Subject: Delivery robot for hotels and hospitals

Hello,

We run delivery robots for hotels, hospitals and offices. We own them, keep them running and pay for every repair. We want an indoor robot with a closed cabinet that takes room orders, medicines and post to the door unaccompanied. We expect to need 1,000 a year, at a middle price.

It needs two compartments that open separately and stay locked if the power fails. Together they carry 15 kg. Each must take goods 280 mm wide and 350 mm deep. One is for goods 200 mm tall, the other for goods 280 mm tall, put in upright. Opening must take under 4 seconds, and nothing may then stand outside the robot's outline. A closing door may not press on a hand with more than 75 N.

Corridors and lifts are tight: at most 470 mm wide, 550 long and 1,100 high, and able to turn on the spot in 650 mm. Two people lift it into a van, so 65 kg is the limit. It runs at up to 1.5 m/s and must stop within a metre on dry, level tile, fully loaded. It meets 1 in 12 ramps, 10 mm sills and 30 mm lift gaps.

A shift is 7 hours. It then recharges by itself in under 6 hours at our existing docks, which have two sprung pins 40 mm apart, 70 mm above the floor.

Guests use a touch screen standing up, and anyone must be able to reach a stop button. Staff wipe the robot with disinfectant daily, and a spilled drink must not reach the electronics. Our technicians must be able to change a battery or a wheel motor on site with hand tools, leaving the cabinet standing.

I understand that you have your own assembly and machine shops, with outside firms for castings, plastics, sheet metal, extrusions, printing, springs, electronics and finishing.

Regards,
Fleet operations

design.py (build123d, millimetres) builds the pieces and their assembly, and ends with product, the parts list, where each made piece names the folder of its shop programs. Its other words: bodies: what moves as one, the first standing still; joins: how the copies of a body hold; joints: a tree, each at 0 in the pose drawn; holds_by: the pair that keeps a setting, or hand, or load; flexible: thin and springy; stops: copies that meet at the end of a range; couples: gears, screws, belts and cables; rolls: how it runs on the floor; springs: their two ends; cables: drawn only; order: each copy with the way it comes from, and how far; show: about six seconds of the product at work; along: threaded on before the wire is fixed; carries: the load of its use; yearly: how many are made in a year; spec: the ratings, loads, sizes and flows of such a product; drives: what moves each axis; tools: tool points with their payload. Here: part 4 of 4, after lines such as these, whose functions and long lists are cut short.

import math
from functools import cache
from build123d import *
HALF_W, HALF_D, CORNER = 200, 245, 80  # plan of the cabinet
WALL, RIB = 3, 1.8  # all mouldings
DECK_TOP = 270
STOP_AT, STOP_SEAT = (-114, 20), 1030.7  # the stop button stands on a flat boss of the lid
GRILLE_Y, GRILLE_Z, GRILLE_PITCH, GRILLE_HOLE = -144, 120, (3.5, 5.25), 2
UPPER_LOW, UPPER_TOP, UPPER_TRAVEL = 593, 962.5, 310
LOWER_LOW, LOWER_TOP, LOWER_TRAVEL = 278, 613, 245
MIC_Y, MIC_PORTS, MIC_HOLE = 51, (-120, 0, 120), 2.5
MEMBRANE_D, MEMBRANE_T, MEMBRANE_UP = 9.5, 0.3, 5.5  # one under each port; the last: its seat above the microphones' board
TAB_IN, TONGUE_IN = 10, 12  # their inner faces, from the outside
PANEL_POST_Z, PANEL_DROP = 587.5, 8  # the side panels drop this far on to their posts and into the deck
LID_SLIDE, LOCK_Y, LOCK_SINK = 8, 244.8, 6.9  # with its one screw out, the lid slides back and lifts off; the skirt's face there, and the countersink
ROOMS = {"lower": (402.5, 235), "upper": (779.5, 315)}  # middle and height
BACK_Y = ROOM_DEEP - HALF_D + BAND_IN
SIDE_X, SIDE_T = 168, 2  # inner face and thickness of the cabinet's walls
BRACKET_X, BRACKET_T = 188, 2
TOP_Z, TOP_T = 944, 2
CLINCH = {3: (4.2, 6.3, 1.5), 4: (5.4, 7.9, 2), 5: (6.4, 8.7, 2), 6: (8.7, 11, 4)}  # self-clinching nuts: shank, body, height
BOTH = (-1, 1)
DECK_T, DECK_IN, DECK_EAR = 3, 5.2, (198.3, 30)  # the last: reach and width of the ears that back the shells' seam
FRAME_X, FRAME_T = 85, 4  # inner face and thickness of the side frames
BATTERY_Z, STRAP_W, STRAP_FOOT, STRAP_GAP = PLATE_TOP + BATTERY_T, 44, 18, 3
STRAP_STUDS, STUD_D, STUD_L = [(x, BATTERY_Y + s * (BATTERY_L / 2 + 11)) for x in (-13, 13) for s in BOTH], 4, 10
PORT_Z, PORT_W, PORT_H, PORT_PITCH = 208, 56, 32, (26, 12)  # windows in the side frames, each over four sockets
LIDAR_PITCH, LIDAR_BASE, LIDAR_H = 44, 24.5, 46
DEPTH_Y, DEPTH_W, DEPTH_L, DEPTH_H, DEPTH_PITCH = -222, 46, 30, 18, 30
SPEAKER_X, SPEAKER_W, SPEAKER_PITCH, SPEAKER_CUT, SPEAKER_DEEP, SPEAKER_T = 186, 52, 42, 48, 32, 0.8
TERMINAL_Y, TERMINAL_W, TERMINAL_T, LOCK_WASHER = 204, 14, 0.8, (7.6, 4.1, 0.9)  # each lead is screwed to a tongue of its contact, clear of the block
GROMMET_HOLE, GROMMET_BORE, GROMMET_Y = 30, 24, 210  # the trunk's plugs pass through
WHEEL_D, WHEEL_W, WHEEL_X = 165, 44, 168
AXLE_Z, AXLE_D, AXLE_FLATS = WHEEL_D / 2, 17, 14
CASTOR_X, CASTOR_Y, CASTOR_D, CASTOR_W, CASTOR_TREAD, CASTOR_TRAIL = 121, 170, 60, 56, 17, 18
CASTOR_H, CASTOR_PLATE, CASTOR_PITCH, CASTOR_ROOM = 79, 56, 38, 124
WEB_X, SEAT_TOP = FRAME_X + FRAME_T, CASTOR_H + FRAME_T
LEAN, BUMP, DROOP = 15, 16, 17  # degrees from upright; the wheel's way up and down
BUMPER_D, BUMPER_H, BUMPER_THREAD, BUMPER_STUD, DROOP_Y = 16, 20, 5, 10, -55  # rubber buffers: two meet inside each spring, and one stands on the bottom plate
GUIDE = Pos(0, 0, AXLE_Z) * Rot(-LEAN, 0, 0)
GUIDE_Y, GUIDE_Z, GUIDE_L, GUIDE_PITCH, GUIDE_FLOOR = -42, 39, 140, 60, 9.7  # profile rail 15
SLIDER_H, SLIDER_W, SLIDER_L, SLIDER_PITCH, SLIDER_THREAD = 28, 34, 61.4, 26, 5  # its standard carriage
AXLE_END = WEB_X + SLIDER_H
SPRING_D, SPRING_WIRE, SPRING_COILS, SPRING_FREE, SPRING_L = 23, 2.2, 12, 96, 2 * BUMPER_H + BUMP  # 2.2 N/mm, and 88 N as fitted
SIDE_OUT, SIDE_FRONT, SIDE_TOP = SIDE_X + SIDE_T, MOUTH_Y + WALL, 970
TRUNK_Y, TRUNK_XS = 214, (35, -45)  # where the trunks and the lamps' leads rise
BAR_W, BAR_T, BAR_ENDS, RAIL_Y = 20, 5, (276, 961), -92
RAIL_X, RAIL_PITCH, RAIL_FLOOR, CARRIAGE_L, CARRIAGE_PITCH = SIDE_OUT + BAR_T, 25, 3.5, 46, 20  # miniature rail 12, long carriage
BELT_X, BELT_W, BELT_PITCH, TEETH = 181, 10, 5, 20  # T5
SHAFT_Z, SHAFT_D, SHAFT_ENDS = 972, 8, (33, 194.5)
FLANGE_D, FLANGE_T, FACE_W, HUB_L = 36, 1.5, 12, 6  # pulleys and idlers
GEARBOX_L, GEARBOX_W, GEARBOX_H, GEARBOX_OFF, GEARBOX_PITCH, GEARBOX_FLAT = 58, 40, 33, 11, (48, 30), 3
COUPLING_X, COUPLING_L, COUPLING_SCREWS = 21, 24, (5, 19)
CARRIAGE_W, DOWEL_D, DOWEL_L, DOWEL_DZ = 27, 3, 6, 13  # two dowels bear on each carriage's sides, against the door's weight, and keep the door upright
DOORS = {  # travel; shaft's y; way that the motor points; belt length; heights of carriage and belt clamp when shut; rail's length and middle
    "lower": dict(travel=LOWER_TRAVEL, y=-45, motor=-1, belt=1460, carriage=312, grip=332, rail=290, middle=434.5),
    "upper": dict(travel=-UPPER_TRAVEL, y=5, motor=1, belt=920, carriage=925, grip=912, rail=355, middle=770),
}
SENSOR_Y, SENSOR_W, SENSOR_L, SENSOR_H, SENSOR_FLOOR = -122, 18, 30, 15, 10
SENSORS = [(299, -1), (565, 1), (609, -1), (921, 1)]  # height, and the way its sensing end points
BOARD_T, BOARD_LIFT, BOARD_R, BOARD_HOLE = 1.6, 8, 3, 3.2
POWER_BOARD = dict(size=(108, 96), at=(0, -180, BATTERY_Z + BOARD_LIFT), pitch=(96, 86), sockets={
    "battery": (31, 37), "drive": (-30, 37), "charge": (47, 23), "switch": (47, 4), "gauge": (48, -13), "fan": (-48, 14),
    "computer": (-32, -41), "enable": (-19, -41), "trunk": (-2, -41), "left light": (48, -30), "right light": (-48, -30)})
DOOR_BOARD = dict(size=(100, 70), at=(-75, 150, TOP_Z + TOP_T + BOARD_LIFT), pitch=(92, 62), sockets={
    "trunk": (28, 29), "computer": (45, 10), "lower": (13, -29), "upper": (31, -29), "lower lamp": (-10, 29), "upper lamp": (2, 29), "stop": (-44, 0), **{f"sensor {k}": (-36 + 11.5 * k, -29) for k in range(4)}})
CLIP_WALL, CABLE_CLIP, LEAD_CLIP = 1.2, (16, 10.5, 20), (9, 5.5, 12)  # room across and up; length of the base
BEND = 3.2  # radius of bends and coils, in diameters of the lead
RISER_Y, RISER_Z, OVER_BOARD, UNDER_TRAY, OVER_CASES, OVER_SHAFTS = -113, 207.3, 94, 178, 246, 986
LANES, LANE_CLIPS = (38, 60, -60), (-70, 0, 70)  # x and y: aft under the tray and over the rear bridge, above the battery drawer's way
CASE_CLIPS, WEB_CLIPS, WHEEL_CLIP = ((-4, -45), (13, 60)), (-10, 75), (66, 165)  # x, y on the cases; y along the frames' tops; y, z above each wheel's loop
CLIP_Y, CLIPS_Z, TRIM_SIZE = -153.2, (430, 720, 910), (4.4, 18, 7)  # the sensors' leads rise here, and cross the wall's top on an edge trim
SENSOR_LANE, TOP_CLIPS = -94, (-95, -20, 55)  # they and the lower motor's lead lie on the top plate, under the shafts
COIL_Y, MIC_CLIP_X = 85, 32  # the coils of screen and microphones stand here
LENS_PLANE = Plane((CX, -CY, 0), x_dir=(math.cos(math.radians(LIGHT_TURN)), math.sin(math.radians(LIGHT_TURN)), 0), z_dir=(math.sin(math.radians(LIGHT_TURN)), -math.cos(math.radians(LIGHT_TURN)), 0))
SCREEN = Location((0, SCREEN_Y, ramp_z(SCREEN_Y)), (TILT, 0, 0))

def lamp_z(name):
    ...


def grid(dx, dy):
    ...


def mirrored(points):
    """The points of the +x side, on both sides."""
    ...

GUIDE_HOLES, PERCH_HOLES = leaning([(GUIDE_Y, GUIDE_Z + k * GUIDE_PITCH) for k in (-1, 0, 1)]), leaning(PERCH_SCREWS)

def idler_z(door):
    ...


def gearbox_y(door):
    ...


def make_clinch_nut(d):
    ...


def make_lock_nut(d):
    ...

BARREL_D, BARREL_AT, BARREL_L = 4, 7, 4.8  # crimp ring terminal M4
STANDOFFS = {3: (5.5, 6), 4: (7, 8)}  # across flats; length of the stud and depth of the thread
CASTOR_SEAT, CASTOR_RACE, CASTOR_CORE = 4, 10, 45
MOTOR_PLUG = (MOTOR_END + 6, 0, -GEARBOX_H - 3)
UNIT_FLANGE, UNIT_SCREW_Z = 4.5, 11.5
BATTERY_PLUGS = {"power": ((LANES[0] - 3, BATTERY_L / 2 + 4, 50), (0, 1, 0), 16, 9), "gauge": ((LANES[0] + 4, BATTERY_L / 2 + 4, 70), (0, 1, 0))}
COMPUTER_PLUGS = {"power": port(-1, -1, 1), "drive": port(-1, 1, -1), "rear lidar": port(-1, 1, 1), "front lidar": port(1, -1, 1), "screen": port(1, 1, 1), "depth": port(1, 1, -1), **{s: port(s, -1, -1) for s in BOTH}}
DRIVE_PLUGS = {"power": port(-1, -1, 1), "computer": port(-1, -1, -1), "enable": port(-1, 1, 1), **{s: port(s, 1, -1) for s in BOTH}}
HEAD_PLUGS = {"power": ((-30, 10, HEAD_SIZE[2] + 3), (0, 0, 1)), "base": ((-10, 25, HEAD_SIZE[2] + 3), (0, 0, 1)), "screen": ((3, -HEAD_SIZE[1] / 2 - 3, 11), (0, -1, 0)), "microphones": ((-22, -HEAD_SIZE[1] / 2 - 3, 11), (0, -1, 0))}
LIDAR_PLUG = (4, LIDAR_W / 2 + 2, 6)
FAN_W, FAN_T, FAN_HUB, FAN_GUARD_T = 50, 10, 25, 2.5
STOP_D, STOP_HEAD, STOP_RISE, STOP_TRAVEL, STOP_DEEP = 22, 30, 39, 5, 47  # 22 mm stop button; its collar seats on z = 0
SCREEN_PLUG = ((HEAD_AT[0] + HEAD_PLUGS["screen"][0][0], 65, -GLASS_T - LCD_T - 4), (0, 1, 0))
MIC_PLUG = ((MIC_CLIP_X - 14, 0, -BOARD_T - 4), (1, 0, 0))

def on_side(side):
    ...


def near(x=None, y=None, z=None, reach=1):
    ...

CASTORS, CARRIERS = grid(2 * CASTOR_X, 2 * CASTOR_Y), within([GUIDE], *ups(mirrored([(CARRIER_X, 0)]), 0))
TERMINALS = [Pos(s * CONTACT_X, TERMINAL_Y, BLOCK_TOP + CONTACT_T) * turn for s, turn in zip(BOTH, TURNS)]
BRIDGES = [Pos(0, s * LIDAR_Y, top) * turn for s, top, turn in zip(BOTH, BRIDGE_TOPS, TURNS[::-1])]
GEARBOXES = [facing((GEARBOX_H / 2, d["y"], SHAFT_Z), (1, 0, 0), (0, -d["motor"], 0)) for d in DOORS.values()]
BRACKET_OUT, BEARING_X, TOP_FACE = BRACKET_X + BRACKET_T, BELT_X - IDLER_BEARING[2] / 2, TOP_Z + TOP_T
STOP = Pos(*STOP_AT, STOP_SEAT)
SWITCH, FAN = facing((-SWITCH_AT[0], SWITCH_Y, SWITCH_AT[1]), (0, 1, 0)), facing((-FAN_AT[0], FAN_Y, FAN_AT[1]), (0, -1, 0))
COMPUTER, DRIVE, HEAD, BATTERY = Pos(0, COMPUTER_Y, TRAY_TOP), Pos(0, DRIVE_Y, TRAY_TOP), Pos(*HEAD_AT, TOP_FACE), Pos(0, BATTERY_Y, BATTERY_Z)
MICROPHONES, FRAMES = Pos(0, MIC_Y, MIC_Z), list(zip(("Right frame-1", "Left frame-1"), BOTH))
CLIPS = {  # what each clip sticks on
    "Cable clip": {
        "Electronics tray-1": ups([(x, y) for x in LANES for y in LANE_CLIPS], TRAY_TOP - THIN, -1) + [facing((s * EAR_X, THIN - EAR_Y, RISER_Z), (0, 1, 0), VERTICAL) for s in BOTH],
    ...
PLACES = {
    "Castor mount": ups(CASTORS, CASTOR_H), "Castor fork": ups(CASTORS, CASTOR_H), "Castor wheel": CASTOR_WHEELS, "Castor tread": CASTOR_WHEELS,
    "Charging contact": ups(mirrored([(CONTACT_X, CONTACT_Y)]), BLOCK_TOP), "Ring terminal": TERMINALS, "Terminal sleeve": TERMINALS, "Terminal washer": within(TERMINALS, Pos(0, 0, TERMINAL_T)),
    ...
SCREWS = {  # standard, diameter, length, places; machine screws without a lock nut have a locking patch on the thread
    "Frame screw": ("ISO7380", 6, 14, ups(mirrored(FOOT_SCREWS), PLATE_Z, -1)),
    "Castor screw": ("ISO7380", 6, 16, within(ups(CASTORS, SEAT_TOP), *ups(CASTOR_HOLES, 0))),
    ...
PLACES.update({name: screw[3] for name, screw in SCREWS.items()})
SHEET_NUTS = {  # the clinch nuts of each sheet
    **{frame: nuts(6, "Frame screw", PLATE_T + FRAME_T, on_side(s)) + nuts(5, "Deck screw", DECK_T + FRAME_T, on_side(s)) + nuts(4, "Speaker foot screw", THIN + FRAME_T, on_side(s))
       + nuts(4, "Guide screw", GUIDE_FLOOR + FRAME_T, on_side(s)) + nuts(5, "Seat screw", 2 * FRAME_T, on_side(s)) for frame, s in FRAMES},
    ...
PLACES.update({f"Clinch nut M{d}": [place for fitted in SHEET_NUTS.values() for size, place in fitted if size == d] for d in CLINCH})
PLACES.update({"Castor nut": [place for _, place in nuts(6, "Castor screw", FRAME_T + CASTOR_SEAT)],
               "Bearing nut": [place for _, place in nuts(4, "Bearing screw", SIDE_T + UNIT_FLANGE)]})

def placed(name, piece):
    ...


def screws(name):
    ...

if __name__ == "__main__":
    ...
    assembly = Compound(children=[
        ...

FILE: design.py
        *placed("Clinch nut M5", make_clinch_nut(5)),  # Clinch nut M5
        *placed("Clinch nut M6", make_clinch_nut(6)),  # Clinch nut M6
        *placed("Castor nut", make_lock_nut(6)),  # Castor nut
        *placed("Bearing nut", make_lock_nut(4)),  # Bearing nut
        *placed("Strap nut", make_lock_nut(STUD_D)),  # Strap nut
        *screws("Frame screw"),  # Frame screw
        *screws("Castor screw"),  # Castor screw
        *screws("Block bolt"),  # Block bolt
        *screws("Contact screw"),  # Contact screw
        *screws("Terminal screw"),  # Terminal screw
        *screws("Board screw"),  # Board screw
        *screws("Tray screw"),  # Tray screw
        *screws("Case screw"),  # Case screw
        *screws("Bridge screw"),  # Bridge screw
        *screws("Lidar screw"),  # Lidar screw
        *screws("Guide screw"),  # Guide screw
        *screws("Carrier screw"),  # Carrier screw
        *screws("Seat screw"),  # Seat screw
        *screws("Axle screw"),  # Axle screw
        *screws("Speaker foot screw"),  # Speaker foot screw
        *screws("Speaker screw"),  # Speaker screw
        *screws("Deck screw"),  # Deck screw
        *screws("Wall screw"),  # Wall screw
        *screws("Cabinet screw"),  # Cabinet screw
        *screws("Bar screw"),  # Bar screw
        *screws("Rail screw"),  # Rail screw
        *screws("Sensor screw"),  # Sensor screw
        *screws("Tension screw"),  # Tension screw
        *screws("Idler screw"),  # Idler screw
        *screws("Bearing screw"),  # Bearing screw
        *screws("Gearbox screw"),  # Gearbox screw
        *screws("Motor foot screw"),  # Motor foot screw
        *screws("Coupling set screw"),  # Coupling set screw
        *screws("Pulley set screw"),  # Pulley set screw
        *screws("Ring set screw"),  # Ring set screw
        *screws("Carriage screw"),  # Carriage screw
        *screws("Belt clamp screw"),  # Belt clamp screw
        *screws("Head screw"),  # Head screw
        *screws("Liner screw"),  # Liner screw
        *screws("Sill screw"),  # Sill screw
        *screws("Jamb screw"),  # Jamb screw
        *screws("Lower door screw"),  # Lower door screw
        *screws("Upper door screw"),  # Upper door screw
        *screws("Light screw"),  # Light screw
        *screws("Fan screw"),  # Fan screw
        *screws("Shell screw"),  # Shell screw
        *screws("Panel screw"),  # Panel screw
        *screws("Microphone screw"),  # Microphone screw
        *screws("Lid screw"),  # Lid screw
    ])


# ================================================================ The product
def copies(*names, where=lambda at: True):
    """The names of all copies of these pieces, or of those whose place fits."""
    return [f"{name}-{k + 1}" for name in names for k, place in enumerate(PLACES.get(name, [Pos()])) if where(place.position)]


def put(names, way, travel, **words):
    return {"put": names, "from": list(way), "travel": travel, **words}


def screwed(name, where=lambda at: True, **words):
    """One step for each direction that these screws are driven from."""
    ways = {}
    for copy, place in zip(copies(name), PLACES[name]):
        if where(place.position):
            ways.setdefault(tuple(round(v, 4) + 0 for v in Plane(place).z_dir), []).append(copy)
    return [put(names, way, SCREWS[name][2] + 4 if name in SCREWS else 12, **words) for way, names in ways.items()]


def group(name, first, steps, way=None, travel=None, **words):
    return [{"group": name, "steps": [{"put": first}, *steps]}, put([f"@{name}"], way, travel) if way else {"put": [f"@{name}"], **words}]


def in_sheet(name):
    return lambda at: any(at == place.position for _, place in SHEET_NUTS.get(name, ()))


def clipped(holder):
    """The steps that stick a piece's cable clips on."""
    return [step for name in CLIPS for step in screwed(name, lambda at: any(at == place.position for place in CLIPS[name].get(holder, ())))]


def sheet(name, way, travel, steps=()):
    """A sheet has its clinch nuts pressed in, and takes its clips and what is fitted to it, before it goes in."""
    return group(name.lower().replace("-", " "), [name], [*(step for nut in CLINCH_NUTS for step in screwed(nut, in_sheet(name))), *clipped(name), *steps], way, travel)


def threads(d, pitch, places, way, depth, male=False):
    return [{"male": male, "d": d, "pitch": pitch, "from": list(at), "to": list(Vector(at) + Vector(way) * depth)} for at in places]


def made(material, finish, *names, **words):
    return {name: {"folder": name.lower().replace(" ", "_"), "material": material, "finish": finish, **words} for name in names}


def unit(sold_as, parts):
    """The parts of a bought unit: material, finish, grams and any threads of each."""
    return {name: {"bought": sold_as, "material": material, "finish": finish, "grams": grams, **({"threads": more[0]} if more else {})} for name, (material, finish, grams, *more) in parts.items()}


def standoff(name, d, length, grams):
    (across, stud), pitch = STANDOFFS[d], {3: 0.5, 4: 0.7}[d]
    both = threads(d, pitch, [(0, 0, 0)], DOWNWARD, stud, True) + threads(d, pitch, [(0, 0, length)], DOWNWARD, stud)
    return unit(f"brass spacer M{d}, {length} long, {across} across flats, with a stud of {stud}", {name: ("brass", "brass", grams, both)})


def stations(d, points):
    """Points and directions along straight runs, with round corners."""
    points = [Vector(p) for p in points]
    ways = [(b - a).normalized() for a, b in zip(points, points[1:])]
    along = [(points[0], ways[0])]
    for corner, before, after in zip(points[1:], ways, ways[1:]):
        back = BEND * d * math.tan(math.radians(before.get_angle(after)) / 2)
        along += [(corner - before * back, before), (corner + after * back, after)]
    return along + [(points[-1], ways[-1])]


def cable(d, along, finish, moving=None):
    return {"d": d, "finish": finish, "through": [[moving if moving and k < 3 else "frame", [round(v, 1) for v in at], [round(v, 3) for v in way]] for k, (at, way) in enumerate(along)]}


def lead(d, *points, finish="black rubber", moving=None):
    """`moving` names the body that carries its first corner."""
    return cable(d, stations(d, points), finish, moving)


def coiled(d, before, toward, turns, shift, after, finish="black rubber"):
    """A retractile lead. Where the points `before` end, it curls `toward` one side into a coil of the length `shift`; it leaves that for the points `after`."""
    along, toward, shift, r = stations(d, before), Vector(toward), Vector(shift), BEND * d
    at, way = along[-1]
    for k in range(1, round(4 * turns) + 1):
        sin, cos = math.sin(k * math.pi / 2), math.cos(k * math.pi / 2)
        along.append((at + (way * sin + toward * (1 - cos)) * r + shift * (k / 4 / turns), (way * cos + toward * sin + shift / (math.tau * r * turns)).normalized()))
    return cable(d, along + stations(d, [along[-1][0], *after])[1:], finish)


def in_clip(holder, k):
    """The middle of a lead clip's room."""
    return (CLIPS["Lead clip"][holder][k] * Pos(0, 0, CLIP_WALL + LEAD_CLIP[1] / 2)).position


def plug(place, plugs, name):
    return (place * Pos(plugs[name][0])).position


def on_board(board, name):
    return Vector(*board["at"]) + (*board["sockets"][name], BOARD_T)


def at_height(point, z):
    return Vector(point.X, point.Y, z)


UPWARD, DOWNWARD, FRONT, BACK = (0, 0, 1), (0, 0, -1), (0, -1, 0), (0, 1, 0)
SIDES = {"right": -1, "left": 1}
WHITE, STEEL, CLINCH_NUTS = "#f2f2f0 paint", "steel DC01", [f"Clinch nut M{d}" for d in CLINCH]
ALONG_GUIDE = [round(v, 4) for v in Plane(GUIDE).z_dir]


def base_harness():
    """The leads of lights, main switch and fan are retractile: each coil holds 430 or more, and lets its shell stand 260 clear while it is plugged."""
    def rise(name, z, pin=0):
        at = on_board(POWER_BOARD, name) + (0, pin, 0)
        return at, at_height(at, z)

    def aft(name, x, y, pin=0):
        """Back through the clips under the tray and on the rear bridge."""
        return *rise(name, 110, pin), (x, -135, UNDER_TRAY), (x, y, UNDER_TRAY)

    def into(place, plugs, name, x):
        """In from so far out: from inside the frame, or through its window."""
        at = plug(place, plugs, name)
        return Vector(math.copysign(x, at.X), at.Y, at.Z), at

    def riser(x, z, out):
        """Up through the tray's notch, and out through the clip on its right ear."""
        return (x, RISER_Y, OVER_BOARD), (x, RISER_Y, RISER_Z + z), (-out, RISER_Y, RISER_Z + z)

    def over_ports(z, end):
        """Along the right frame's top."""
        return (-outside, -60, OVER_CASES + z), (-outside, end, OVER_CASES + z)

    inside, outside, low = FRAME_X - 5, WEB_X + 6.5, PORT_Z - PORT_PITCH[1] / 2
    battery, gauge, trunk, head = plug(BATTERY, BATTERY_PLUGS, "power"), plug(BATTERY, BATTERY_PLUGS, "gauge"), on_board(DOOR_BOARD, "trunk"), plug(HEAD, HEAD_PLUGS, "base")
    switch, lidars = (SWITCH * Pos(10.4, 5.5, -24)).position, [(place * Pos(LIDAR_PLUG)).position for place in BRIDGES]
    depth, fan, drive = Vector(DEPTH_W / 2, DEPTH_Y + 8, low), (FAN * Pos(-FAN_W / 2, 4, FAN_T / 2)).position, on_board(POWER_BOARD, "drive")
    screen, rear, power_x, data_x = into(COMPUTER, COMPUTER_PLUGS, "screen", outside), into(COMPUTER, COMPUTER_PLUGS, "rear lidar", inside), TRUNK_XS[0] - 4, TRUNK_XS[0] + 4
    (front_x, _), (back_x, _) = CASE_CLIPS
    cables = [
        lead(7, *rise("battery", UNDER_TRAY), (battery.X, -100, UNDER_TRAY), (battery.X, 213, UNDER_TRAY), (battery.X, 213, battery.Z), battery, finish="red rubber"),
        lead(4, *aft("gauge", gauge.X, TERMINAL_Y), (gauge.X, TERMINAL_Y, gauge.Z), gauge),
        lead(7, *rise("drive", 110), (drive.X, RISER_Y, 160), *riser(drive.X, -4.3, outside)[1:], *over_ports(-3, 5), *into(DRIVE, DRIVE_PLUGS, "power", 112), finish="red rubber"),
        lead(4, *rise("computer", OVER_BOARD), (-21, -165, OVER_BOARD), *riser(-21, 1.7, inside), *into(COMPUTER, COMPUTER_PLUGS, "power", inside)),
        lead(3, *rise("enable", OVER_BOARD), *riser(-13, 6, outside), *over_ports(4.5, 25), *into(DRIVE, DRIVE_PLUGS, "enable", 100), finish="yellow rubber"),
        lead(7, *rise("trunk", OVER_BOARD), (front_x, RISER_Y, OVER_BOARD), (front_x, RISER_Y, 233), (front_x, -20, 233), (back_x + 3, 35, 227), (back_x + 3, 80, 227), (power_x, 120, OVER_CASES),
             (power_x, TRUNK_Y, OVER_CASES), (power_x, TRUNK_Y, OVER_SHAFTS + 6), at_height(trunk, OVER_SHAFTS + 6), trunk),
        lead(5, *screen[::-1], at_height(screen[0], OVER_CASES), (outside, 112, OVER_CASES), (data_x, 170, OVER_CASES), (data_x, TRUNK_Y, OVER_CASES), (data_x, TRUNK_Y, OVER_SHAFTS + 4), at_height(head, OVER_SHAFTS + 4), head, finish="blue rubber"),
        lead(4, *into(COMPUTER, COMPUTER_PLUGS, "drive", inside)[::-1], *into(DRIVE, DRIVE_PLUGS, "computer", inside)),
        lead(4, lidars[0], (lidars[0].X, RISER_Y, low), (LANES[0] - 3, RISER_Y, RISER_Z + 4), (inside, RISER_Y, RISER_Z + 4), *into(COMPUTER, COMPUTER_PLUGS, "front lidar", inside)),
        lead(4, *rear[::-1], at_height(rear[0], 242), (back_x - 5, 35, 226), (back_x - 5, 106, 226), (lidars[1].X, 106, lidars[1].Z), lidars[1]),
        lead(3, depth, (LANES[0] - 3, depth.Y, low), (LANES[0] - 3, RISER_Y, low), (inside, RISER_Y, low), (inside, -66, low - 8), *into(COMPUTER, COMPUTER_PLUGS, "depth", inside)),
    ]
    for name, d, turns, end, s in (("fan", 3, 8.25, fan, -1), ("switch", 5, 5.25, switch, 1)):
        clip, x = in_clip("Rear shell-1", s > 0), s * (LANES[1] + 3.5)
        cables.append(coiled(d, aft(name, x, clip.Y - BEND * d), DOWNWARD, turns, (clip.X - x, 0, 0), [at_height(clip, end.Z), end]))
    for (name, s), (frame, _) in zip(SIDES.items(), FRAMES):
        wheel, speaker, (upper, lower) = into(DRIVE, DRIVE_PLUGS, s, outside + 1.5), plug(COMPUTER, COMPUTER_PLUGS, s), [in_clip(frame, k) for k in range(2)]
        light, behind = [(PLACES["Light board"][s > 0] * Pos(0, 0, z)).position for z in (0, -14)]
        clip, socket_at, x = in_clip("Front shell-1", s > 0), on_board(POWER_BOARD, f"{name} light"), s * (LANES[1] - 4)
        terminal = (TERMINALS[s > 0] * Pos(BARREL_AT + BARREL_L, 0, BARREL_D / 2)).position
        charge = aft("charge", x, TERMINAL_Y, -2.5) if s > 0 else (*rise("charge", 104, 2.5), (-45, -154, 122), *aft("charge", x, TERMINAL_Y)[2:])
        cables += [
            lead(6, (s * AXLE_END, 0, AXLE_Z), (wheel[0].X, 0, AXLE_Z), (wheel[0].X, 100, AXLE_Z), at_height(wheel[0], 145), *wheel, moving=f"{name} carrier"),
            lead(3, speaker, at_height(upper, low), at_height(upper, lower.Z), (lower.X, GRILLE_Y, lower.Z), (s * (SPEAKER_X - SPEAKER_DEEP), GRILLE_Y, lower.Z)),
            coiled(3, [light, behind, at_height(behind, clip.Z), clip + (s * 18, 0, 0), (socket_at.X + s * BEND * 3, clip.Y, clip.Z)], DOWNWARD, 7.25, (0, socket_at.Y - clip.Y, 0), [socket_at]),
            lead(3.5, *charge, (x, TERMINAL_Y, terminal.Z), terminal, finish="red rubber" if s > 0 else "black rubber"),
        ]
    return cables

def head_harness():
    """The lid's three leads are retractile: each coil holds 480, and lets the lid be lifted 300 while it is plugged."""
    def down(name, z=OVER_SHAFTS):
        return at_height(on_board(DOOR_BOARD, name), z), on_board(DOOR_BOARD, name)

    def under_shafts(x, name):
        """Back through the clips on the top plate, and up to a socket."""
        return (x, TOP_CLIPS[-1] + 20, lying), down(name)[0] - (0, 26, 0), *down(name)

    def head(name):
        return plug(HEAD, HEAD_PLUGS, name)

    def to_lid(name, d, turns, side, clip, *after, **words):
        at = head(name)
        return coiled(d, [at, (at.X, COIL_Y, at.Z)], (side, 0, 0), turns, (0, 0, 28), [(at.X, COIL_Y - 14, at.Z + 28), (at.X, COIL_Y - 14, clip.Z), *after], **words)

    lower, upper = [(place * Pos(MOTOR_PLUG)).position for place in GEARBOXES]
    x, lying, beside = on_board(DOOR_BOARD, "lower").X, TOP_FACE + 4, down("upper")[0] - (0, 26, 0)
    screen, clips = (SCREEN * Pos(SCREEN_PLUG[0])).position, [in_clip("Microphone array-1", k) for k in range(2)]
    stop, button = on_board(DOOR_BOARD, "stop"), (STOP * Pos(-5, 19, 12 - STOP_DEEP)).position
    cables = [
        lead(4, lower, (x, lower.Y, lower.Z), (x, TOP_CLIPS[0] - 20, lying), *under_shafts(x, "lower")),
        lead(4, upper, at_height(beside, upper.Z), at_height(beside, upper.Z + 26), *down("upper", upper.Z + 26)),
        lead(4, head("power"), at_height(head("power"), OVER_SHAFTS), *down("computer")),
        to_lid("screen", 4, 6, 1, clips[0], (screen.X, 20, clips[0].Z), screen, finish="grey rubber"),
        to_lid("microphones", 3, 8, -1, clips[1], (head("microphones").X, MIC_Y, clips[1].Z), (MICROPHONES * Pos(MIC_PLUG[0])).position),
        coiled(3, [stop, at_height(stop, button.Z - 28), (stop.X, 100, button.Z - 28)], (-1, 0, 0), 8, (0, 0, 28), [button], "yellow rubber"),
    ]
    for k, (z, _) in enumerate(SENSORS):
        x, y, lane = -RAIL_X - 1, CLIP_Y + 3.2 * (k - 1.5), SENSOR_LANE - 3.2 * (k - 1.5)
        cables.append(lead(3, (x, SENSOR_Y - SENSOR_W / 2, z), (x, y, z), (x, y, SIDE_TOP + 5), (x + 26, y, SIDE_TOP + 5), (lane - 25, y, lying), (lane, y, lying), *under_shafts(lane, f"sensor {3 - k}")))
    for name, s in zip(ROOMS, BOTH):
        x, z = TRUNK_XS[1] + 2 * s, lamp_z(name)
        way = [(0, BACK_Y, z), (0, BACK_Y + 13, z), (x, TRUNK_Y - 3, z), (x, TRUNK_Y, OVER_SHAFTS - 10), *down(f"{name} lamp", OVER_SHAFTS - 10)]
        cables += [lead(1.6, *[Vector(at) + Vector(1, 1, 1) * 0.6 * pole for at in way], finish=colour) for pole, colour in zip(BOTH, ("black rubber", "red rubber"))]
    return cables


def door_parts(door):
    """The small parts that move with one door."""
    drive = copies("Belt clamp", "Belt clamp screw", "Carriage screw", "Door dowel", where=near(z=DOORS[door]["carriage"], reach=50))
    return drive + (copies("Door insert") if door == "lower" else [nut for bracket in copies("Upper door bracket") for nut in copies(*CLINCH_NUTS, where=in_sheet(bracket))])


def on_shaft(door, *names):
    return copies(*names, where=near(y=DOORS[door]["y"]))


def at_idler(door, side, *names):
    return copies(*names, where=lambda at: near(y=DOORS[door]["y"])(at) and on_side(side)(at))


def at_castor(k, *names, side=0):
    x, y = CASTORS[k]
    return copies(*names, where=lambda at: near(x, y, reach=30)(at) and side * (at.X - x) >= 0)


CASTOR_AXLES = [(k, name, s) for k in range(len(CASTORS)) for name, s in SIDES.items()]
DOOR_SIDES = [(door, name, s) for door in DOORS for name, s in SIDES.items()]
HUB = ("Hub rotor", "Hub magnets", "Hub bearing", "Tyre")
HUB_TORQUE, TOP_SPEED = (6, 15), 1500  # N m rated and peak; mm/s
DOOR_FORCE = 50  # N: 0.59 A, less 0.15 A idle, gives 0.8 N m on a pitch radius of 15.9. The door board limits the current to this, reads it, and turns a door back that meets something


def castor_order(k):
    x, y = CASTORS[k]
    held = [{"put": copies("Castor nut", where=near(x, y + s * CASTOR_PITCH / 2, reach=CASTOR_PITCH / 2 + 1)), "path": [[0, 0, -1], [0, s * 20, 0]]} for s in BOTH]
    return [put(at_castor(k, "Castor mount", "Castor fork", "Castor wheel", "Castor tread"), DOWNWARD, 40), *held, *screwed("Castor screw", near(x, y, reach=CASTOR_PITCH))]


def suspension_order(name):
    """The seat is pressed down on the spring while its screws are driven; the hub motor goes in last, as it covers them."""
    s = SIDES[name]

    def mine(*names):
        return copies(*names, where=on_side(s))

    def along(length):
        return [round(length * v, 2) for v in ALONG_GUIDE]

    out, covered = (s, 0, 0), near(z=GUIDE_HOLES[1][1])
    return [put(mine("Wheel rail", "Wheel carriage"), out, 40), *screwed("Guide screw", lambda at: on_side(s)(at) and not covered(at)),
            *screwed("Guide screw", lambda at: on_side(s)(at) and covered(at), aside={mine("Wheel carriage")[0]: along(GUIDE_PITCH)}), *screwed("Droop stop", on_side(s)),
            *group(f"{name} carrier", mine("Carrier"), screwed("Carrier buffer", on_side(s)), out, 80), *screwed("Carrier washer", on_side(s)), *screwed("Carrier screw", on_side(s)),
            put(mine("Wheel spring"), ALONG_GUIDE, 25), *group(f"{name} spring seat", mine("Spring seat"), screwed("Bump stop", on_side(s)), path=[along(65), [s * 110, 0, 0]]), *screwed("Seat screw", on_side(s)),
            put(mine("Hub stator", *HUB), out, 80), put(mine("Axle clamp"), along(-1), 80), *screwed("Axle screw", on_side(s))]


def bridge_order(k):
    sensors = [put([f"Lidar base-{k + 1}", f"Lidar head-{k + 1}"], UPWARD, 20)] + [put(["Depth sensor-1"], UPWARD, 20)] * (k == 0)
    return sheet(f"Sensor bridge-{k + 1}", (-1, 0, 0), 290, sensors + screwed("Lidar screw", lambda at: BOTH[k] * at.Y > 0))


def base_order():
    """The right frame closes on tray and bridges, whatever their width; all but the shells' leads are plugged before the deck goes on."""
    steps = [{"put": ["Bottom plate-1"]}, put(["Splash guard-1"], UPWARD, 20), *screwed("Board standoff", near(z=BATTERY_Z)), put(["Power board-1"], UPWARD, 50), *screwed("Board screw", lambda at: at.Z < DECK_TOP),
             *sheet("Left frame-1", UPWARD, 20), *screwed("Frame screw", on_side(1)),
             *sheet("Electronics tray-1", (-1, 0, 0), 290, [put(["Navigation computer-1", "Servo drive-1"], UPWARD, 60), *screwed("Case screw"), *clipped("Navigation computer-1"), *clipped("Servo drive-1")]), *screwed("Tray screw", on_side(1)),
             *bridge_order(0), *bridge_order(1), *screwed("Bridge screw", on_side(1)),
             *sheet("Right frame-1", (-1, 0, 0), 120), *[step for screw in ("Tray screw", "Bridge screw", "Frame screw") for step in screwed(screw, on_side(-1))]]
    for k, (name, s) in enumerate(SIDES.items()):
        steps += [*castor_order(2 * k), *castor_order(2 * k + 1), *suspension_order(name), *sheet(f"Speaker bracket-{k + 1}", UPWARD, 190), *screwed("Speaker foot screw", on_side(s)),
                  put(copies("Speaker frame", "Speaker cone", where=on_side(s)), (s, 0, 0), 45), *screwed("Speaker screw", on_side(s))]
    return steps + [*sheet("Deck-1", UPWARD, 20), *screwed("Deck screw"), *screwed("Frame grommet")]


def bay_order():
    """The battery slides in at the rear, under the finished cabinet, and comes out the same way with two bolts undone."""
    strap = group("battery strap", ["Battery strap-1"], [put(["Battery pad-1"], DOWNWARD, 110)], UPWARD, 110)
    contacts = [step for contact, s in zip(copies("Charging contact"), BOTH) for step in sheet(contact, UPWARD, 30, [
        put(copies("Ring terminal", "Terminal sleeve", where=on_side(s)), UPWARD, 12), *screwed("Terminal washer", on_side(s)), *screwed("Terminal screw", on_side(s))])]
    return [*group("battery", ["Battery tray-1"], [put(copies("Strap stud"), DOWNWARD, 14), put(["Battery-1"], UPWARD, 40), *strap, *screwed("Strap nut")], BACK, 390),
            *group("contacts", ["Contact block-1"], [*contacts, *screwed("Contact screw")], BACK, 55), *screwed("Block bolt")]


def cabinet_order():
    between = [step for name in ("Shelf-1", *copies("Brace"), "Top plate-1") for step in sheet(name, (-1, 0, 0), 380)]
    steps = [*sheet("Left wall-1", UPWARD, 20), *screwed("Wall screw", on_side(1)), *between, *screwed("Cabinet screw", on_side(1)),
             *sheet("Right wall-1", (-1, 0, 0), 70), *screwed("Wall screw", on_side(-1)), *screwed("Cabinet screw", on_side(-1)), *screwed("Top grommet"), put(["Edge trim-1"], UPWARD, 12), put(copies("Liner pad"), UPWARD, 20)]
    for name, s in SIDES.items():
        def mine(*names):
            return copies(*names, where=on_side(s))

        out = (s, 0, 0)
        steps += [put(mine("Rail bar"), out, 45), *screwed("Bar screw", on_side(s))]
        for door, d in DOORS.items():
            carriage, along = mine(f"{door.title()} carriage"), near(z=d["middle"], reach=d["rail"] / 2)
            covered = near(z=d["carriage"], reach=CARRIAGE_L / 2 + 4)
            steps += [put(mine(f"{door.title()} rail") + carriage, out, 40), *screwed("Rail screw", lambda at: on_side(s)(at) and along(at) and not covered(at)),
                      *screwed("Rail screw", lambda at: on_side(s)(at) and covered(at), aside={carriage[0]: [0, 0, d["travel"] / 2]})]
        steps += [*screwed("Door buffer", on_side(s)), *[step for plate in mine("Idler plate") for step in sheet(plate, out, 40)], *screwed("Tension screw", on_side(s)), put(mine("Idler stub"), out, 40)]
        for door in DOORS:
            steps += [*group(f"{door} {name} idler", at_idler(door, s, "Idler"), [put(at_idler(door, s, "Idler inner ring", "Idler outer ring"), out, 20)], out, 40),
                      put(at_idler(door, s, "Bearing housing", "Bearing ring"), (-s, 0, 0), 20)]
        steps += [put(mine("Idler washer"), out, 30), *screwed("Idler screw", on_side(s)), *screwed("Bearing screw", on_side(s)), *screwed("Bearing nut", on_side(s))]
    steps += [put(copies("Door sensor"), (-1, 0, 0), 40), *screwed("Sensor screw")]
    for k, door in enumerate(DOORS):
        motor = [put([f"Motor bracket-{k + 1}"], (1, 0, 0), 30), *screwed("Gearbox screw", near(y=gearbox_y(door), reach=GEARBOX_L / 2))]
        motor += [put([coupling], (s, 0, 0), 20) for s, coupling in zip(BOTH, on_shaft(door, "Coupling"))]
        steps += group(f"{door} motor", [f"{name}-{k + 1}" for name in ("Gearbox", "Door motor", "Gearbox shaft")], motor, UPWARD, 60)
    steps += screwed("Motor foot screw")
    for s in BOTH:
        steps += [put(copies("Half shaft", where=on_side(s)), (s, 0, 0), 185), put(copies("Pulley", where=on_side(s)), (s, 0, 0), 45)]
    steps += [*screwed("Coupling set screw"), *screwed("Ring set screw"), *screwed("Pulley set screw")]
    steps.append({"put": copies("Lower belt", "Upper belt"), "in_place": "wound"})  # they are endless, and are laid over pulley and slackened idler
    for door, name, s in DOOR_SIDES:
        def here(at):
            return on_side(s)(at) and near(z=DOORS[door]["carriage"], reach=50)(at)

        bracket, = copies(f"{door.title()} door bracket", where=on_side(s))
        steps += sheet(bracket, (s, 0, 0), 40, [put(copies("Door dowel", where=here), (-s, 0, 0), 10), put(copies("Belt clamp", where=here), (-s, 0, 0), 20), *screwed("Belt clamp screw", here)])
    steps += [*screwed("Carriage screw"), *screwed("Board standoff", near(z=TOP_FACE)), put(["Door board-1", "Screen computer-1"], UPWARD, 50), *screwed("Board screw", lambda at: at.Z > DECK_TOP), *screwed("Head screw")]
    for k, name in enumerate(ROOMS):
        steps += group(f"{name} compartment", [f"{name.title()} liner-1"], [put([f"Lamp-{k + 1}"], FRONT, 370), put([f"Liner seal-{k + 1}"], FRONT, 10)], FRONT, 460)
    return steps + screwed("Liner screw")


def skin_order():
    lenses, panels = [], []
    for name, s in SIDES.items():
        inward = (-s * LENS_PLANE.z_dir.X, -LENS_PLANE.z_dir.Y, 0)
        lenses += [put([f"{name.title()} lens-1"], inward, 60), put(copies("Light board", where=on_side(s)), inward, 60), *screwed("Light screw", on_side(s))]
        panels += group(f"{name} side", copies("Side panel", where=on_side(s)), [put(copies("Panel stiffener", where=on_side(s)), (-s, 0, 0), 15)], path=[[0, 0, PANEL_DROP], [s * 40, 0, 0]])
    stop = [put(["Stop button body-1", "Stop button head-1"], UPWARD, 60), put(["Stop button nut-1"], DOWNWARD, 90), put(["Stop button contacts-1"], DOWNWARD, 90)]
    rear = [put(["Main switch-1", "Main switch rocker-1"], BACK, 35), put(["Fan frame-1", "Fan rotor-1"], FRONT, 30), put(["Fan guard-1"], FRONT, 30), *screwed("Fan screw"), *clipped("Rear shell-1")]
    lid = [*screwed("Lid insert"), put(copies("Lid post"), DOWNWARD, 12), put(["Screen gasket-1"], UPWARD, 40), put(["Screen glass-1", "Screen panel-1"], UPWARD, 40), *stop, put(copies("Port membrane"), DOWNWARD, 90), put(["Microphone array-1"], DOWNWARD, 90), *screwed("Microphone screw"), *clipped("Microphone array-1")]
    return [put(["Sill-1"], FRONT, 90), *screwed("Sill screw"), put(["Surround-1"], FRONT, 90), *screwed("Jamb washer"), *screwed("Jamb screw"),
            *group("lower door", ["Lower door-1"], screwed("Door insert"), path=[[0, 0, 3], [0, -120, 0]]), *screwed("Lower door screw"), put(["Upper door-1"], FRONT, 120), *screwed("Upper door screw"),
            *group("front of the base", ["Front shell-1"], [*lenses, put(["Sensor window-1"], FRONT, 10), *clipped("Front shell-1")], FRONT, 260), *group("rear of the base", ["Rear shell-1"], rear, BACK, 260), *screwed("Shell screw"),
            *screwed("Panel standoff"), *screwed("Panel post"), *screwed("Lid spacer"), {"put": ["Rear panel-1"], "path": [[0, 0, PANEL_DROP], [0, 100, 0]]}, *panels, *screwed("Panel washer"), *screwed("Panel screw"),
            *group("lid", ["Lid-1"], lid, path=[[0, LID_SLIDE, 0], [0, 0, 70]]), *screwed("Lid screw")]


product = {
    "name": "Enclosed two-compartment delivery robot",
    "yearly": 1000,
    "pieces": {
        **made("ABS", WHITE, "Front shell", "Rear shell", "Sill", "Rear panel", "Side panel", "Lid"),
        **made("PC-ABS", WHITE, "Upper door", "Lower door"),
        **made("ABS", "white plastic", "Lower liner", "Upper liner", "Surround"),
        **made("PC", "#7fa8f0 plastic", "Left lens", "Right lens"),
        **made("acrylic", "#9a9a9a plastic", "Sensor window"),
        **made("mild steel S235", "black paint", "Bottom plate"),
        **made("mild steel S235", "zinc steel", "Rail bar"),
        **made("structural steel S355", "zinc steel", "Axle clamp", "Spring seat"),
        **made("spring steel", "zinc steel", "Wheel spring"),
        **made("structural steel S355", "black paint", "Left frame", "Right frame", "Electronics tray"),
        **made("free-cutting steel 11SMnPb30", "zinc steel", "Lid post", "Panel post"),
        **made(STEEL, "black paint", "Deck", "Battery tray", "Battery strap", "Sensor bridge", "Speaker bracket", "Splash guard"),
        **made(STEEL, "zinc steel", "Motor bracket", "Idler plate", "Upper door bracket"),
        **made("aluminium 5052-H32", "aluminium", "Left wall", "Right wall", "Shelf", "Brace", "Top plate", "Panel stiffener"),
        **made(STEEL, WHITE, "Lower door bracket"),
        **made("aluminium 6061-T6", "aluminium", "Carrier", "Idler"),
        **made("hardened shaft steel", "ground steel", "Half shaft"),
        **made("stainless steel 303", "stainless steel", "Idler stub"),
        **made("foam", "dark grey foam", "Battery pad", "Liner pad", "Liner seal", "Screen gasket"),
        **made("phenolic laminate", "black plastic", "Contact block"),
        **made("brass C260", "nickel", "Charging contact"),
        **made("PA6-GF30", "black plastic", "Belt clamp"),
        **made("FR4", "green", "Power board", "Door board", "Light board"),
        **unit("hub servo motor 6.5 inch, 24 V 200 W, 6 N m, with encoder and solid tyre", {
            "Hub stator": ("steel", "steel", 1200), "Hub rotor": ("aluminium", "grey paint", 490), "Hub magnets": ("steel", "nickel", 190), "Hub bearing": ("bearing steel", "ground steel", 40), "Tyre": ("rubber", "#555555 rubber", 430)}),
        **unit("twin-wheel castor 60, plate 56 x 56, 50 kg", {
            "Castor mount": ("zinc steel", "zinc steel", 130), "Castor fork": ("pa6", "#3a3a3a plastic", 65), "Castor wheel": ("pa6", "#9a9a9a plastic", 24), "Castor tread": ("polyurethane", "#3a3a3a plastic", 23)}),
        **unit(f"profile rail and carriage 15, standard, {GUIDE_L} long, 11.4 kN", {
            "Wheel rail": ("bearing steel", "ground steel", round(1.45 * GUIDE_L)),
            "Wheel carriage": ("bearing steel", "ground steel", 180, threads(4, 0.7, [(*at, SLIDER_H) for at in grid(SLIDER_PITCH, SLIDER_PITCH)], DOWNWARD, SLIDER_THREAD))}),
        **unit(f"rubber buffer {BUMPER_D} x {BUMPER_H}, one stud M{BUMPER_THREAD}", {
            name: ("rubber", "black rubber", 8, threads(BUMPER_THREAD, 0.8, [(0, 0, 0)], DOWNWARD, BUMPER_STUD, True)) for name in ("Carrier buffer", "Bump stop", "Droop stop")}),
        **unit("large washer ISO7093 M3, 9 x 0.8", {"Jamb washer": ("zinc steel", "zinc steel", 0.35)}),
        **unit("crimp ring terminal M4, blue, 1.5-2.5 mm2", {"Ring terminal": ("copper, tinned", "tin", 0.74), "Terminal sleeve": ("pvc", "blue plastic", 0.09)}),
        **unit("spring lock washer M4, DIN 127 B, 4.1 x 7.6 x 0.9", {"Terminal washer": ("zinc steel", "zinc steel", 0.19)}),
        **unit("lithium iron phosphate battery 25.6 V 30 Ah, with fuse, protection board, thermistor, charge gauge on CAN and switch input", {"Battery": ("plastic", "#2b4a7a plastic", 7000)}),
        **unit("fanless navigation computer 9 to 36 V 15 W, with CAN, inertial unit and audio amplifier", {"Navigation computer": ("aluminium", "dark grey paint", 620)}),
        **unit("two-channel servo drive 24 V, 10 A rated and 20 A peak a channel, CAN, wired quick-stop input, shorts its motors when unpowered", {"Servo drive": ("aluminium", "black paint", 450)}),
        **unit("screen computer 9 to 36 V 8 W, with Wi-Fi and 4G", {"Screen computer": ("aluminium", "dark grey paint", 230)}),
        **unit("scanning lidar 5 V 2.5 W, 25 m", {
            "Lidar base": ("plastic", "black plastic", 130, threads(3, 0.5, [(*at, 0) for at in grid(LIDAR_PITCH, LIDAR_PITCH)], UPWARD, 6)), "Lidar head": ("PC", "#303030 plastic", 60)}),
        **unit("depth camera 5 V 2 W, USB", {"Depth sensor": ("aluminium", "black paint", 45, threads(3, 0.5, mirrored([(DEPTH_PITCH / 2, 0, 0)]), UPWARD, 6))}),
        **unit("speaker 2 inch, square frame, 4 ohm 5 W", {"Speaker frame": ("zinc steel", "zinc steel", 104), "Speaker cone": ("paper", "black paper", 1.4)}),
        **unit("axial fan 50 x 50 x 10, 12 V 1.2 W, 18 m3/h", {"Fan frame": ("pbt", "black plastic", 14), "Fan rotor": ("pbt", "dark grey plastic", 9.6)}),
        **unit("plastic finger guard 50 x 50, holes 40 apart", {"Fan guard": ("ABS", "black plastic", 3.5)}),
        **unit("latching emergency stop switch for a 22 mm hole, flat 30 mm head, two NC contacts, 3 A, IP65", {
            "Stop button body": ("pa6", "black plastic", 14, threads(STOP_D, 1.5, [(0, 0, -0.5)], DOWNWARD, 12.5, True)), "Stop button head": ("pa6", "#e0453c plastic", 9),
            "Stop button nut": ("pa6", "grey plastic", 4, threads(STOP_D, 1.5, [(0, 0, -WALL)], DOWNWARD, 6)), "Stop button contacts": ("pa6", "grey plastic", 28)}),
        **unit("snap-in rocker switch, 2-pole, 30 V 16 A", {"Main switch": ("pa66", "black plastic", 11), "Main switch rocker": ("pa66", "black plastic", 3.6)}),
        **unit("touch screen 10.1 inch with bonded cover glass, 5 V 3 W", {"Screen glass": ("glass", "#4a4a4a plastic", 230), "Screen panel": ("steel", "zinc steel", 290)}),
        **unit("array of six microphones 5 V 0.5 W, USB", {"Microphone array": ("FR4", "green", 14)}),
        **unit(f"self-adhesive acoustic membrane {MEMBRANE_D} x {MEMBRANE_T}, watertight", {"Port membrane": ("plastic", "black plastic", 0.02)}),
        **unit("self-adhesive LED lamp bar 24 V 1.5 W", {"Lamp": ("PC", "white plastic", 18)}),
        **unit("inductive proximity switch 10 to 30 V, NPN, 5 mm range", {"Door sensor": ("plastic", "orange plastic", 20)}),
        **unit("worm gear motor 24 V 60 rpm, 1 N m at 0.7 A, 58 x 40, two 8 mm shafts, with Hall encoder", {
            "Gearbox": ("zinc alloy", "zinc alloy", 230, threads(4, 0.7, [(x - GEARBOX_OFF, y, 0) for x, y in grid(*GEARBOX_PITCH)], DOWNWARD, 6)), "Door motor": ("nickel steel", "nickel", 175), "Gearbox shaft": ("steel", "steel", 25)}),
        **unit("rigid shaft coupling 8 x 18 x 24", {"Coupling": ("aluminium 6061", "aluminium", 13, threads(4, 0.7, [(SHAFT_D / 2, 0, z) for z in COUPLING_SCREWS], (1, 0, 0), 5))}),
        **unit("flanged bearing unit KFL08, shaft 8, bolts 37 apart", {
            "Bearing housing": ("zinc alloy", "zinc alloy", 28), "Bearing ring": ("bearing steel", "ground steel", 12, threads(3, 0.5, [(SHAFT_D / 2, 0, UNIT_SCREW_Z)], (1, 0, 0), 3))}),
        **unit("timing pulley T5, 20 teeth, 10 mm belt, bore 8", {"Pulley": ("aluminium 6061", "aluminium", 34, threads(4, 0.7, [(SHAFT_D / 2, 0, HUB_L / 2)], (1, 0, 0), 7.5))}),
        **unit("rubber buffer 12 x 10, one stud M4", {"Door buffer": ("rubber", "black rubber", 2.5, threads(4, 0.7, [(0, 0, 0)], DOWNWARD, BAR_T - 0.5, True))}),
        **{name: part for door, d in DOORS.items() for name, part in unit(f"profile rail and carriage miniature 12, long, {d['rail']} long, 3.72 kN", {
            f"{door.title()} rail": ("bearing steel", "ground steel", round(0.65 * d["rail"])),
            f"{door.title()} carriage": ("bearing steel", "ground steel", 54, threads(3, 0.5, [(*at, 13) for at in grid(CARRIAGE_PITCH, CARRIAGE_PITCH)], DOWNWARD, 3.5))}).items()},
        **{f"{door.title()} belt": {"bought": f"timing belt T5, 10 wide, {d['belt']} long, endless", "material": "rubber", "finish": "black rubber", "grams": round(0.024 * d["belt"]), "flexible": True} for door, d in DOORS.items()},
        **{name: {"bought": f"rubber cable grommet, bore {GROMMET_BORE}, for a {GROMMET_HOLE} mm hole in {t} mm sheet", "material": "rubber", "finish": "black rubber", "grams": 3, "flexible": True} for name, t in (("Frame grommet", DECK_T), ("Top grommet", TOP_T))},
        **standoff("Board standoff", 3, BOARD_LIFT, 1.8), **standoff("Panel standoff", 4, HALF_W - TAB_IN - SIDE_OUT, 7.2), **standoff("Lid spacer", 3, BOARD_LIFT, 1.8),
        **unit("self-adhesive cable clip, for a bundle of 16 x 10", {"Cable clip": ("pa66", "white plastic", 1)}), **unit("self-adhesive cable clip, for a bundle of 9 x 5", {"Lead clip": ("pa66", "white plastic", 0.35)}),
        **unit(f"self-adhesive edge trim for {SIDE_T} mm sheet, cut to {TRIM_SIZE[1]}", {"Edge trim": ("pvc", "black plastic", 0.45)}),
        "Carrier washer": {"bought": "ISO7089 M4"}, "Panel washer": {"bought": "NYLON M4"},
        "Idler inner ring": {"bought": "BEARING 608"}, "Idler outer ring": {"bought": "BEARING 608"}, "Idler washer": {"bought": "ISO7089 M5"}, "Door dowel": {"bought": f"ISO2338 {DOWEL_D}x{DOWEL_L}"},
        "Strap stud": {"bought": f"STUD M{STUD_D}x{STUD_L}"}, "Strap nut": {"bought": f"ISO10511 M{STUD_D}"},
        "Castor nut": {"bought": "ISO10511 M6"}, "Bearing nut": {"bought": "ISO10511 M4"}, **{nut: {"bought": f"CLINCH M{d}"} for nut, d in zip(CLINCH_NUTS, CLINCH)},
        "Door insert": {"bought": "INSERT M3x3"}, "Lid insert": {"bought": "INSERT M4x6"},
        **{name: {"bought": f"{standard} {'M' * (standard != 'TAPPING')}{d}x{length}"} for name, (standard, d, length, _) in SCREWS.items()},
    },
    "bodies": {
        "frame": ["Bottom plate-1"],
        **{f"{name} carrier": copies("Carrier", "Wheel carriage", "Carrier washer", "Carrier screw", "Carrier buffer", "Axle clamp", "Axle screw", "Hub stator", where=on_side(s)) for name, s in SIDES.items()},
        **{f"{name} wheel": copies(*HUB, where=on_side(s)) for name, s in SIDES.items()},
        **{f"castor {k + 1}": at_castor(k, "Castor fork") for k in range(len(CASTORS))},
        **{f"castor {k + 1} {name} wheel": at_castor(k, "Castor wheel", "Castor tread", side=s) for k, name, s in CASTOR_AXLES},
        **{f"{door} door": copies(*[f"{door.title()} {part}" for part in ("door", "door screw", "door bracket", "carriage")]) + door_parts(door) for door in DOORS},
        **{f"{door} shaft": on_shaft(door, "Gearbox shaft", "Coupling", "Coupling set screw", "Half shaft", "Bearing ring", "Ring set screw", "Pulley", "Pulley set screw") for door in DOORS},
        **{f"{door} {name} idler": at_idler(door, s, "Idler", "Idler outer ring") for door, name, s in DOOR_SIDES},
        "stop button": ["Stop button head-1"], "rocker": ["Main switch rocker-1"], "fan": ["Fan rotor-1"],
    },
    "joins": [
        *[[copy, "Front shell-1", "glue"] for copy in ("Left lens-1", "Right lens-1", "Sensor window-1")],
        ["Screen glass-1", "Screen gasket-1", "glue"], ["Screen gasket-1", "Lid-1", "glue"], *[[membrane, "Lid-1", "glue"] for membrane in copies("Port membrane")], ["Battery pad-1", "Battery strap-1", "glue"], ["Liner pad-1", "Deck-1", "glue"], ["Liner pad-2", "Shelf-1", "glue"],
        ["Lamp-1", "Lower liner-1", "glue"], ["Lamp-2", "Upper liner-1", "glue"], ["Main switch-1", "Rear shell-1", "snap"],
        *[[grommet, holder, "snap"] for grommet, holder in zip(copies("Frame grommet", "Top grommet"), ["Deck-1", *copies("Top plate") * 2])],
        *[[stud, "Battery tray-1", "press"] for stud in copies("Strap stud")],
        *[[dowel, copies(f"{door.title()} door bracket", where=on_side(s))[0], "press"] for door, _, s in DOOR_SIDES for dowel in copies("Door dowel", where=on_side(s)) if dowel in door_parts(door)],
        *[[strip, f"Side panel-{k // 2 + 1}", "glue"] for k, strip in enumerate(copies("Panel stiffener"))],  # with an elastic adhesive
        *[[strip, f"{name.title()} liner-1", "glue"] for strip, name in zip(copies("Liner seal"), ROOMS)],
        *[[ring, idler, "press"] for ring, idler in zip(copies("Idler outer ring"), copies("Idler"))],
        *[[insert, "Lower door-1", "press"] for insert in copies("Door insert")], *[[insert, "Lid-1", "press"] for insert in copies("Lid insert")],  # knurled, and melted in
        *[[nut, name, "press"] for name in SHEET_NUTS for nut in copies(*CLINCH_NUTS, where=in_sheet(name))],
        *[[clip, holder, "glue"] for name, holders in CLIPS.items() for clip, holder in zip(copies(name), [holder for holder in holders for _ in holders[holder]])], ["Edge trim-1", "Right wall-1", "glue"],
    ],
    "joints": [
        *[{"name": f"{name} suspension", "type": "slide", "on": "frame", "moves": f"{name} carrier", "at": list(PLACES["Wheel carriage"][s > 0].position), "axis": ALONG_GUIDE, "range": [-DROOP, BUMP], "holds_by": "load"} for name, s in SIDES.items()],
        *[{"name": f"{name} wheel", "type": "hinge", "on": f"{name} carrier", "moves": f"{name} wheel", "at": [s * WHEEL_X, 0, AXLE_Z], "axis": [1, 0, 0]} for name, s in SIDES.items()],
        *[{"name": f"castor {k + 1}", "type": "hinge", "on": "frame", "moves": f"castor {k + 1}", "at": [x, y, CASTOR_H - CASTOR_RACE], "axis": [0, 0, 1]} for k, (x, y) in enumerate(CASTORS)],
        *[{"name": f"castor {k + 1} {name} wheel", "type": "hinge", "on": f"castor {k + 1}", "moves": f"castor {k + 1} {name} wheel",
           "at": [CASTORS[k][0] + s * (CASTOR_W - CASTOR_TREAD) / 2, CASTORS[k][1] - CASTOR_TRAIL, CASTOR_D / 2], "axis": [1, 0, 0]} for k, name, s in CASTOR_AXLES],
        # The doors share their way, so the controller opens one only while the other's sensor says shut; the ranges don't say so
        *[{"name": f"{door} door", "type": "slide", "on": "frame", "moves": f"{door} door", "at": [BRACKET_X - 7, RAIL_Y, d["carriage"]], "axis": [0, 0, d["travel"] // abs(d["travel"])], "range": [0, abs(d["travel"])]} for door, d in DOORS.items()],
        *[{"name": f"{door} shaft", "type": "hinge", "on": "frame", "moves": f"{door} shaft", "at": [0, d["y"], SHAFT_Z], "axis": [1, 0, 0]} for door, d in DOORS.items()],
        *[{"name": f"{door} {name} idler", "type": "hinge", "on": "frame", "moves": f"{door} {name} idler", "at": [s * BELT_X, DOORS[door]["y"], idler_z(door)], "axis": [1, 0, 0]} for door, name, s in DOOR_SIDES],
        {"name": "stop button", "type": "slide", "on": "frame", "moves": "stop button", "at": [*STOP_AT, STOP_SEAT], "axis": [0, 0, -1], "range": [0, STOP_TRAVEL], "holds_by": ["Stop button head-1", "Stop button body-1"]},  # a twist frees it
        {"name": "main switch", "type": "hinge", "on": "frame", "moves": "rocker", "at": list((SWITCH * Pos(0, 0, 1.1)).position), "axis": [0, 0, 1], "range": [0, 16], "holds_by": ["Main switch rocker-1", "Main switch-1"]},
        {"name": "fan", "type": "hinge", "on": "frame", "moves": "fan", "at": list(FAN.position), "axis": [0, 1, 0]},
    ],
    "stops": [
        *[{"joint": f"{name} suspension", "at": at, "between": copies(*pair, where=on_side(s))} for name, s in SIDES.items() for at, pair in ((-DROOP, ("Carrier", "Droop stop")), (BUMP, ("Carrier buffer", "Bump stop")))],
        *[{"joint": f"{door} door", "at": at, "between": [f"{door.title()} carriage-1", f"Door buffer-{k}"]} for door, at, k in (("lower", 0, 1), ("lower", LOWER_TRAVEL, 2), ("upper", UPPER_TRAVEL, 2), ("upper", 0, 3))],
    ],
    "springs": [{"copy": spring, "from": [f"{name} carrier", list(place.position)], "to": ["frame", list((place * Pos(0, 0, SPRING_L)).position)]} for name, spring, place in zip(SIDES, copies("Wheel spring"), PLACES["Wheel spring"])],
    "couples": [
        *[{"follows": f"{door} shaft", "drive": f"{door} door", "ratio": math.copysign(360 / (TEETH * BELT_PITCH), -DOORS[door]["travel"]),
           "between": [at_idler(door, s, "Pulley")[0], door_parts(door)[s > 0]], "belt": copies(f"{door.title()} belt", where=on_side(s))[0]} for door, _, s in DOOR_SIDES],
        *[{"follows": f"{door} {name} idler", "drive": f"{door} shaft", "between": at_idler(door, s, "Idler", "Pulley"), "belt": copies(f"{door.title()} belt", where=on_side(s))[0]} for door, name, s in DOOR_SIDES],
    ],
    "rolls": {"along": [0, -1, 0], "wheels": [*[[f"{name} wheel", copies("Tyre", where=on_side(s))[0]] for name, s in SIDES.items()],
                                              *[[f"castor {k + 1} {name} wheel", at_castor(k, "Castor tread", side=s)[0]] for k, name, s in CASTOR_AXLES]]},
    "drives": [
        *[{"joint": f"{name} wheel", "by": copies("Hub stator", "Hub rotor", where=on_side(s)), "rated": HUB_TORQUE[0], "peak": HUB_TORQUE[1], "speed": round(math.degrees(TOP_SPEED / AXLE_Z)), "brake": False} for name, s in SIDES.items()],
        # The doors have no brake of their own: their worms lock themselves
        *[{"joint": f"{door} door", "by": [f"Gearbox-{k + 1}", f"Gearbox shaft-{k + 1}"], "rated": DOOR_FORCE, "peak": DOOR_FORCE, "speed": TEETH * BELT_PITCH, "brake": True} for k, door in enumerate(DOORS)],
    ],
    "tools": [{"on": f"{name.title()} liner-1", "at": [0, 0, mid - h / 2], "payload_kg": 7.5} for name, (mid, h) in ROOMS.items()],  # the rating is 15 kg over both, and is split evenly here
    "carries": [{"on": [f"{name.title()} liner-1"], "newtons": 74} for name in ROOMS],
    # Supply: the battery gives 25.6 V, up to 40 A, through a 30 A fuse on the power board; the rear contacts charge it at 6 A through two diodes, and the board reads their volts to find the dock.
    #   Its second lead brings charge and temperature over CAN, and takes the main switch's second pole to the protection board, which turns the pack's output off.
    # Drive rail, 25.6 V 30 A, behind the relay: servo drive (red lead), and from it both hub motors with their encoders (one lead each, through the axle);
    #   by the trunk, through a 3 A fuse, the two bridges of the door board, and from them both door motors with their encoders (one lead each, limited to 0.59 A).
    #   Before the relay closes, the controller charges the rail for half a second through a transistor, a resettable fuse and a resistor. It reads the rail, so that it finds a short or a welded contact.
    # Logic rail, 25.6 V 3 A, behind a fuse and the main switch: navigation computer, and by the trunk and the door board the screen computer, both lamps and the four door sensors.
    #   The stop button (yellow lead) has two channels on this rail, by the door board and the trunk. One feeds the servo drive's quick-stop input (second yellow lead), which brakes the wheels at once, with 91 N at most and without software.
    #   The other feeds the relay's coil. A capacitor holds that for 1.5 seconds, in which the wheels come to rest and a moving door backs off; then the rail is cut, and the controller must switch it on again.
    # 12 V 3 A, from the converter on the power board: fan and both light boards. Power and door board each make their own 3.3 V.
    # 5 V 2 A, from each computer's USB: two lidars and the depth sensor below; screen and microphones above. The navigation computer drives both speakers.
    # CAN joins navigation computer, servo drive, battery, power board and door board; Ethernet (blue lead) joins the computers.
    # On the power board each circuit has a family of plug to itself, and on the door board a number of poles or a family; only like loads have like plugs.
    # The hub motors have no brake: the servo drive holds them, and unpowered it shorts them, so that the robot can be pushed aside but only creeps on a ramp.
    "cables": base_harness() + head_harness(),
    "order": base_order() + cabinet_order() + bay_order() + skin_order(),
    "show": [
        {"move": {"roll": 500}, "seconds": 1.6},
        {"light": True, "seconds": 0.3},
        {"move": {"upper door": UPPER_TRAVEL}, "seconds": 1.2},
        {"move": {"upper door": 0}, "seconds": 1},
        {"move": {"lower door": LOWER_TRAVEL}, "seconds": 1.2},
        {"move": {"lower door": 0}, "seconds": 1},
        {"move": {"roll": 0}, "seconds": 1.2},
    ],
    "spec": {"size": [420, 490, 1070], "grams": 55000, "volts": 25.6, "watts": 90, "run_hours": 7},
}
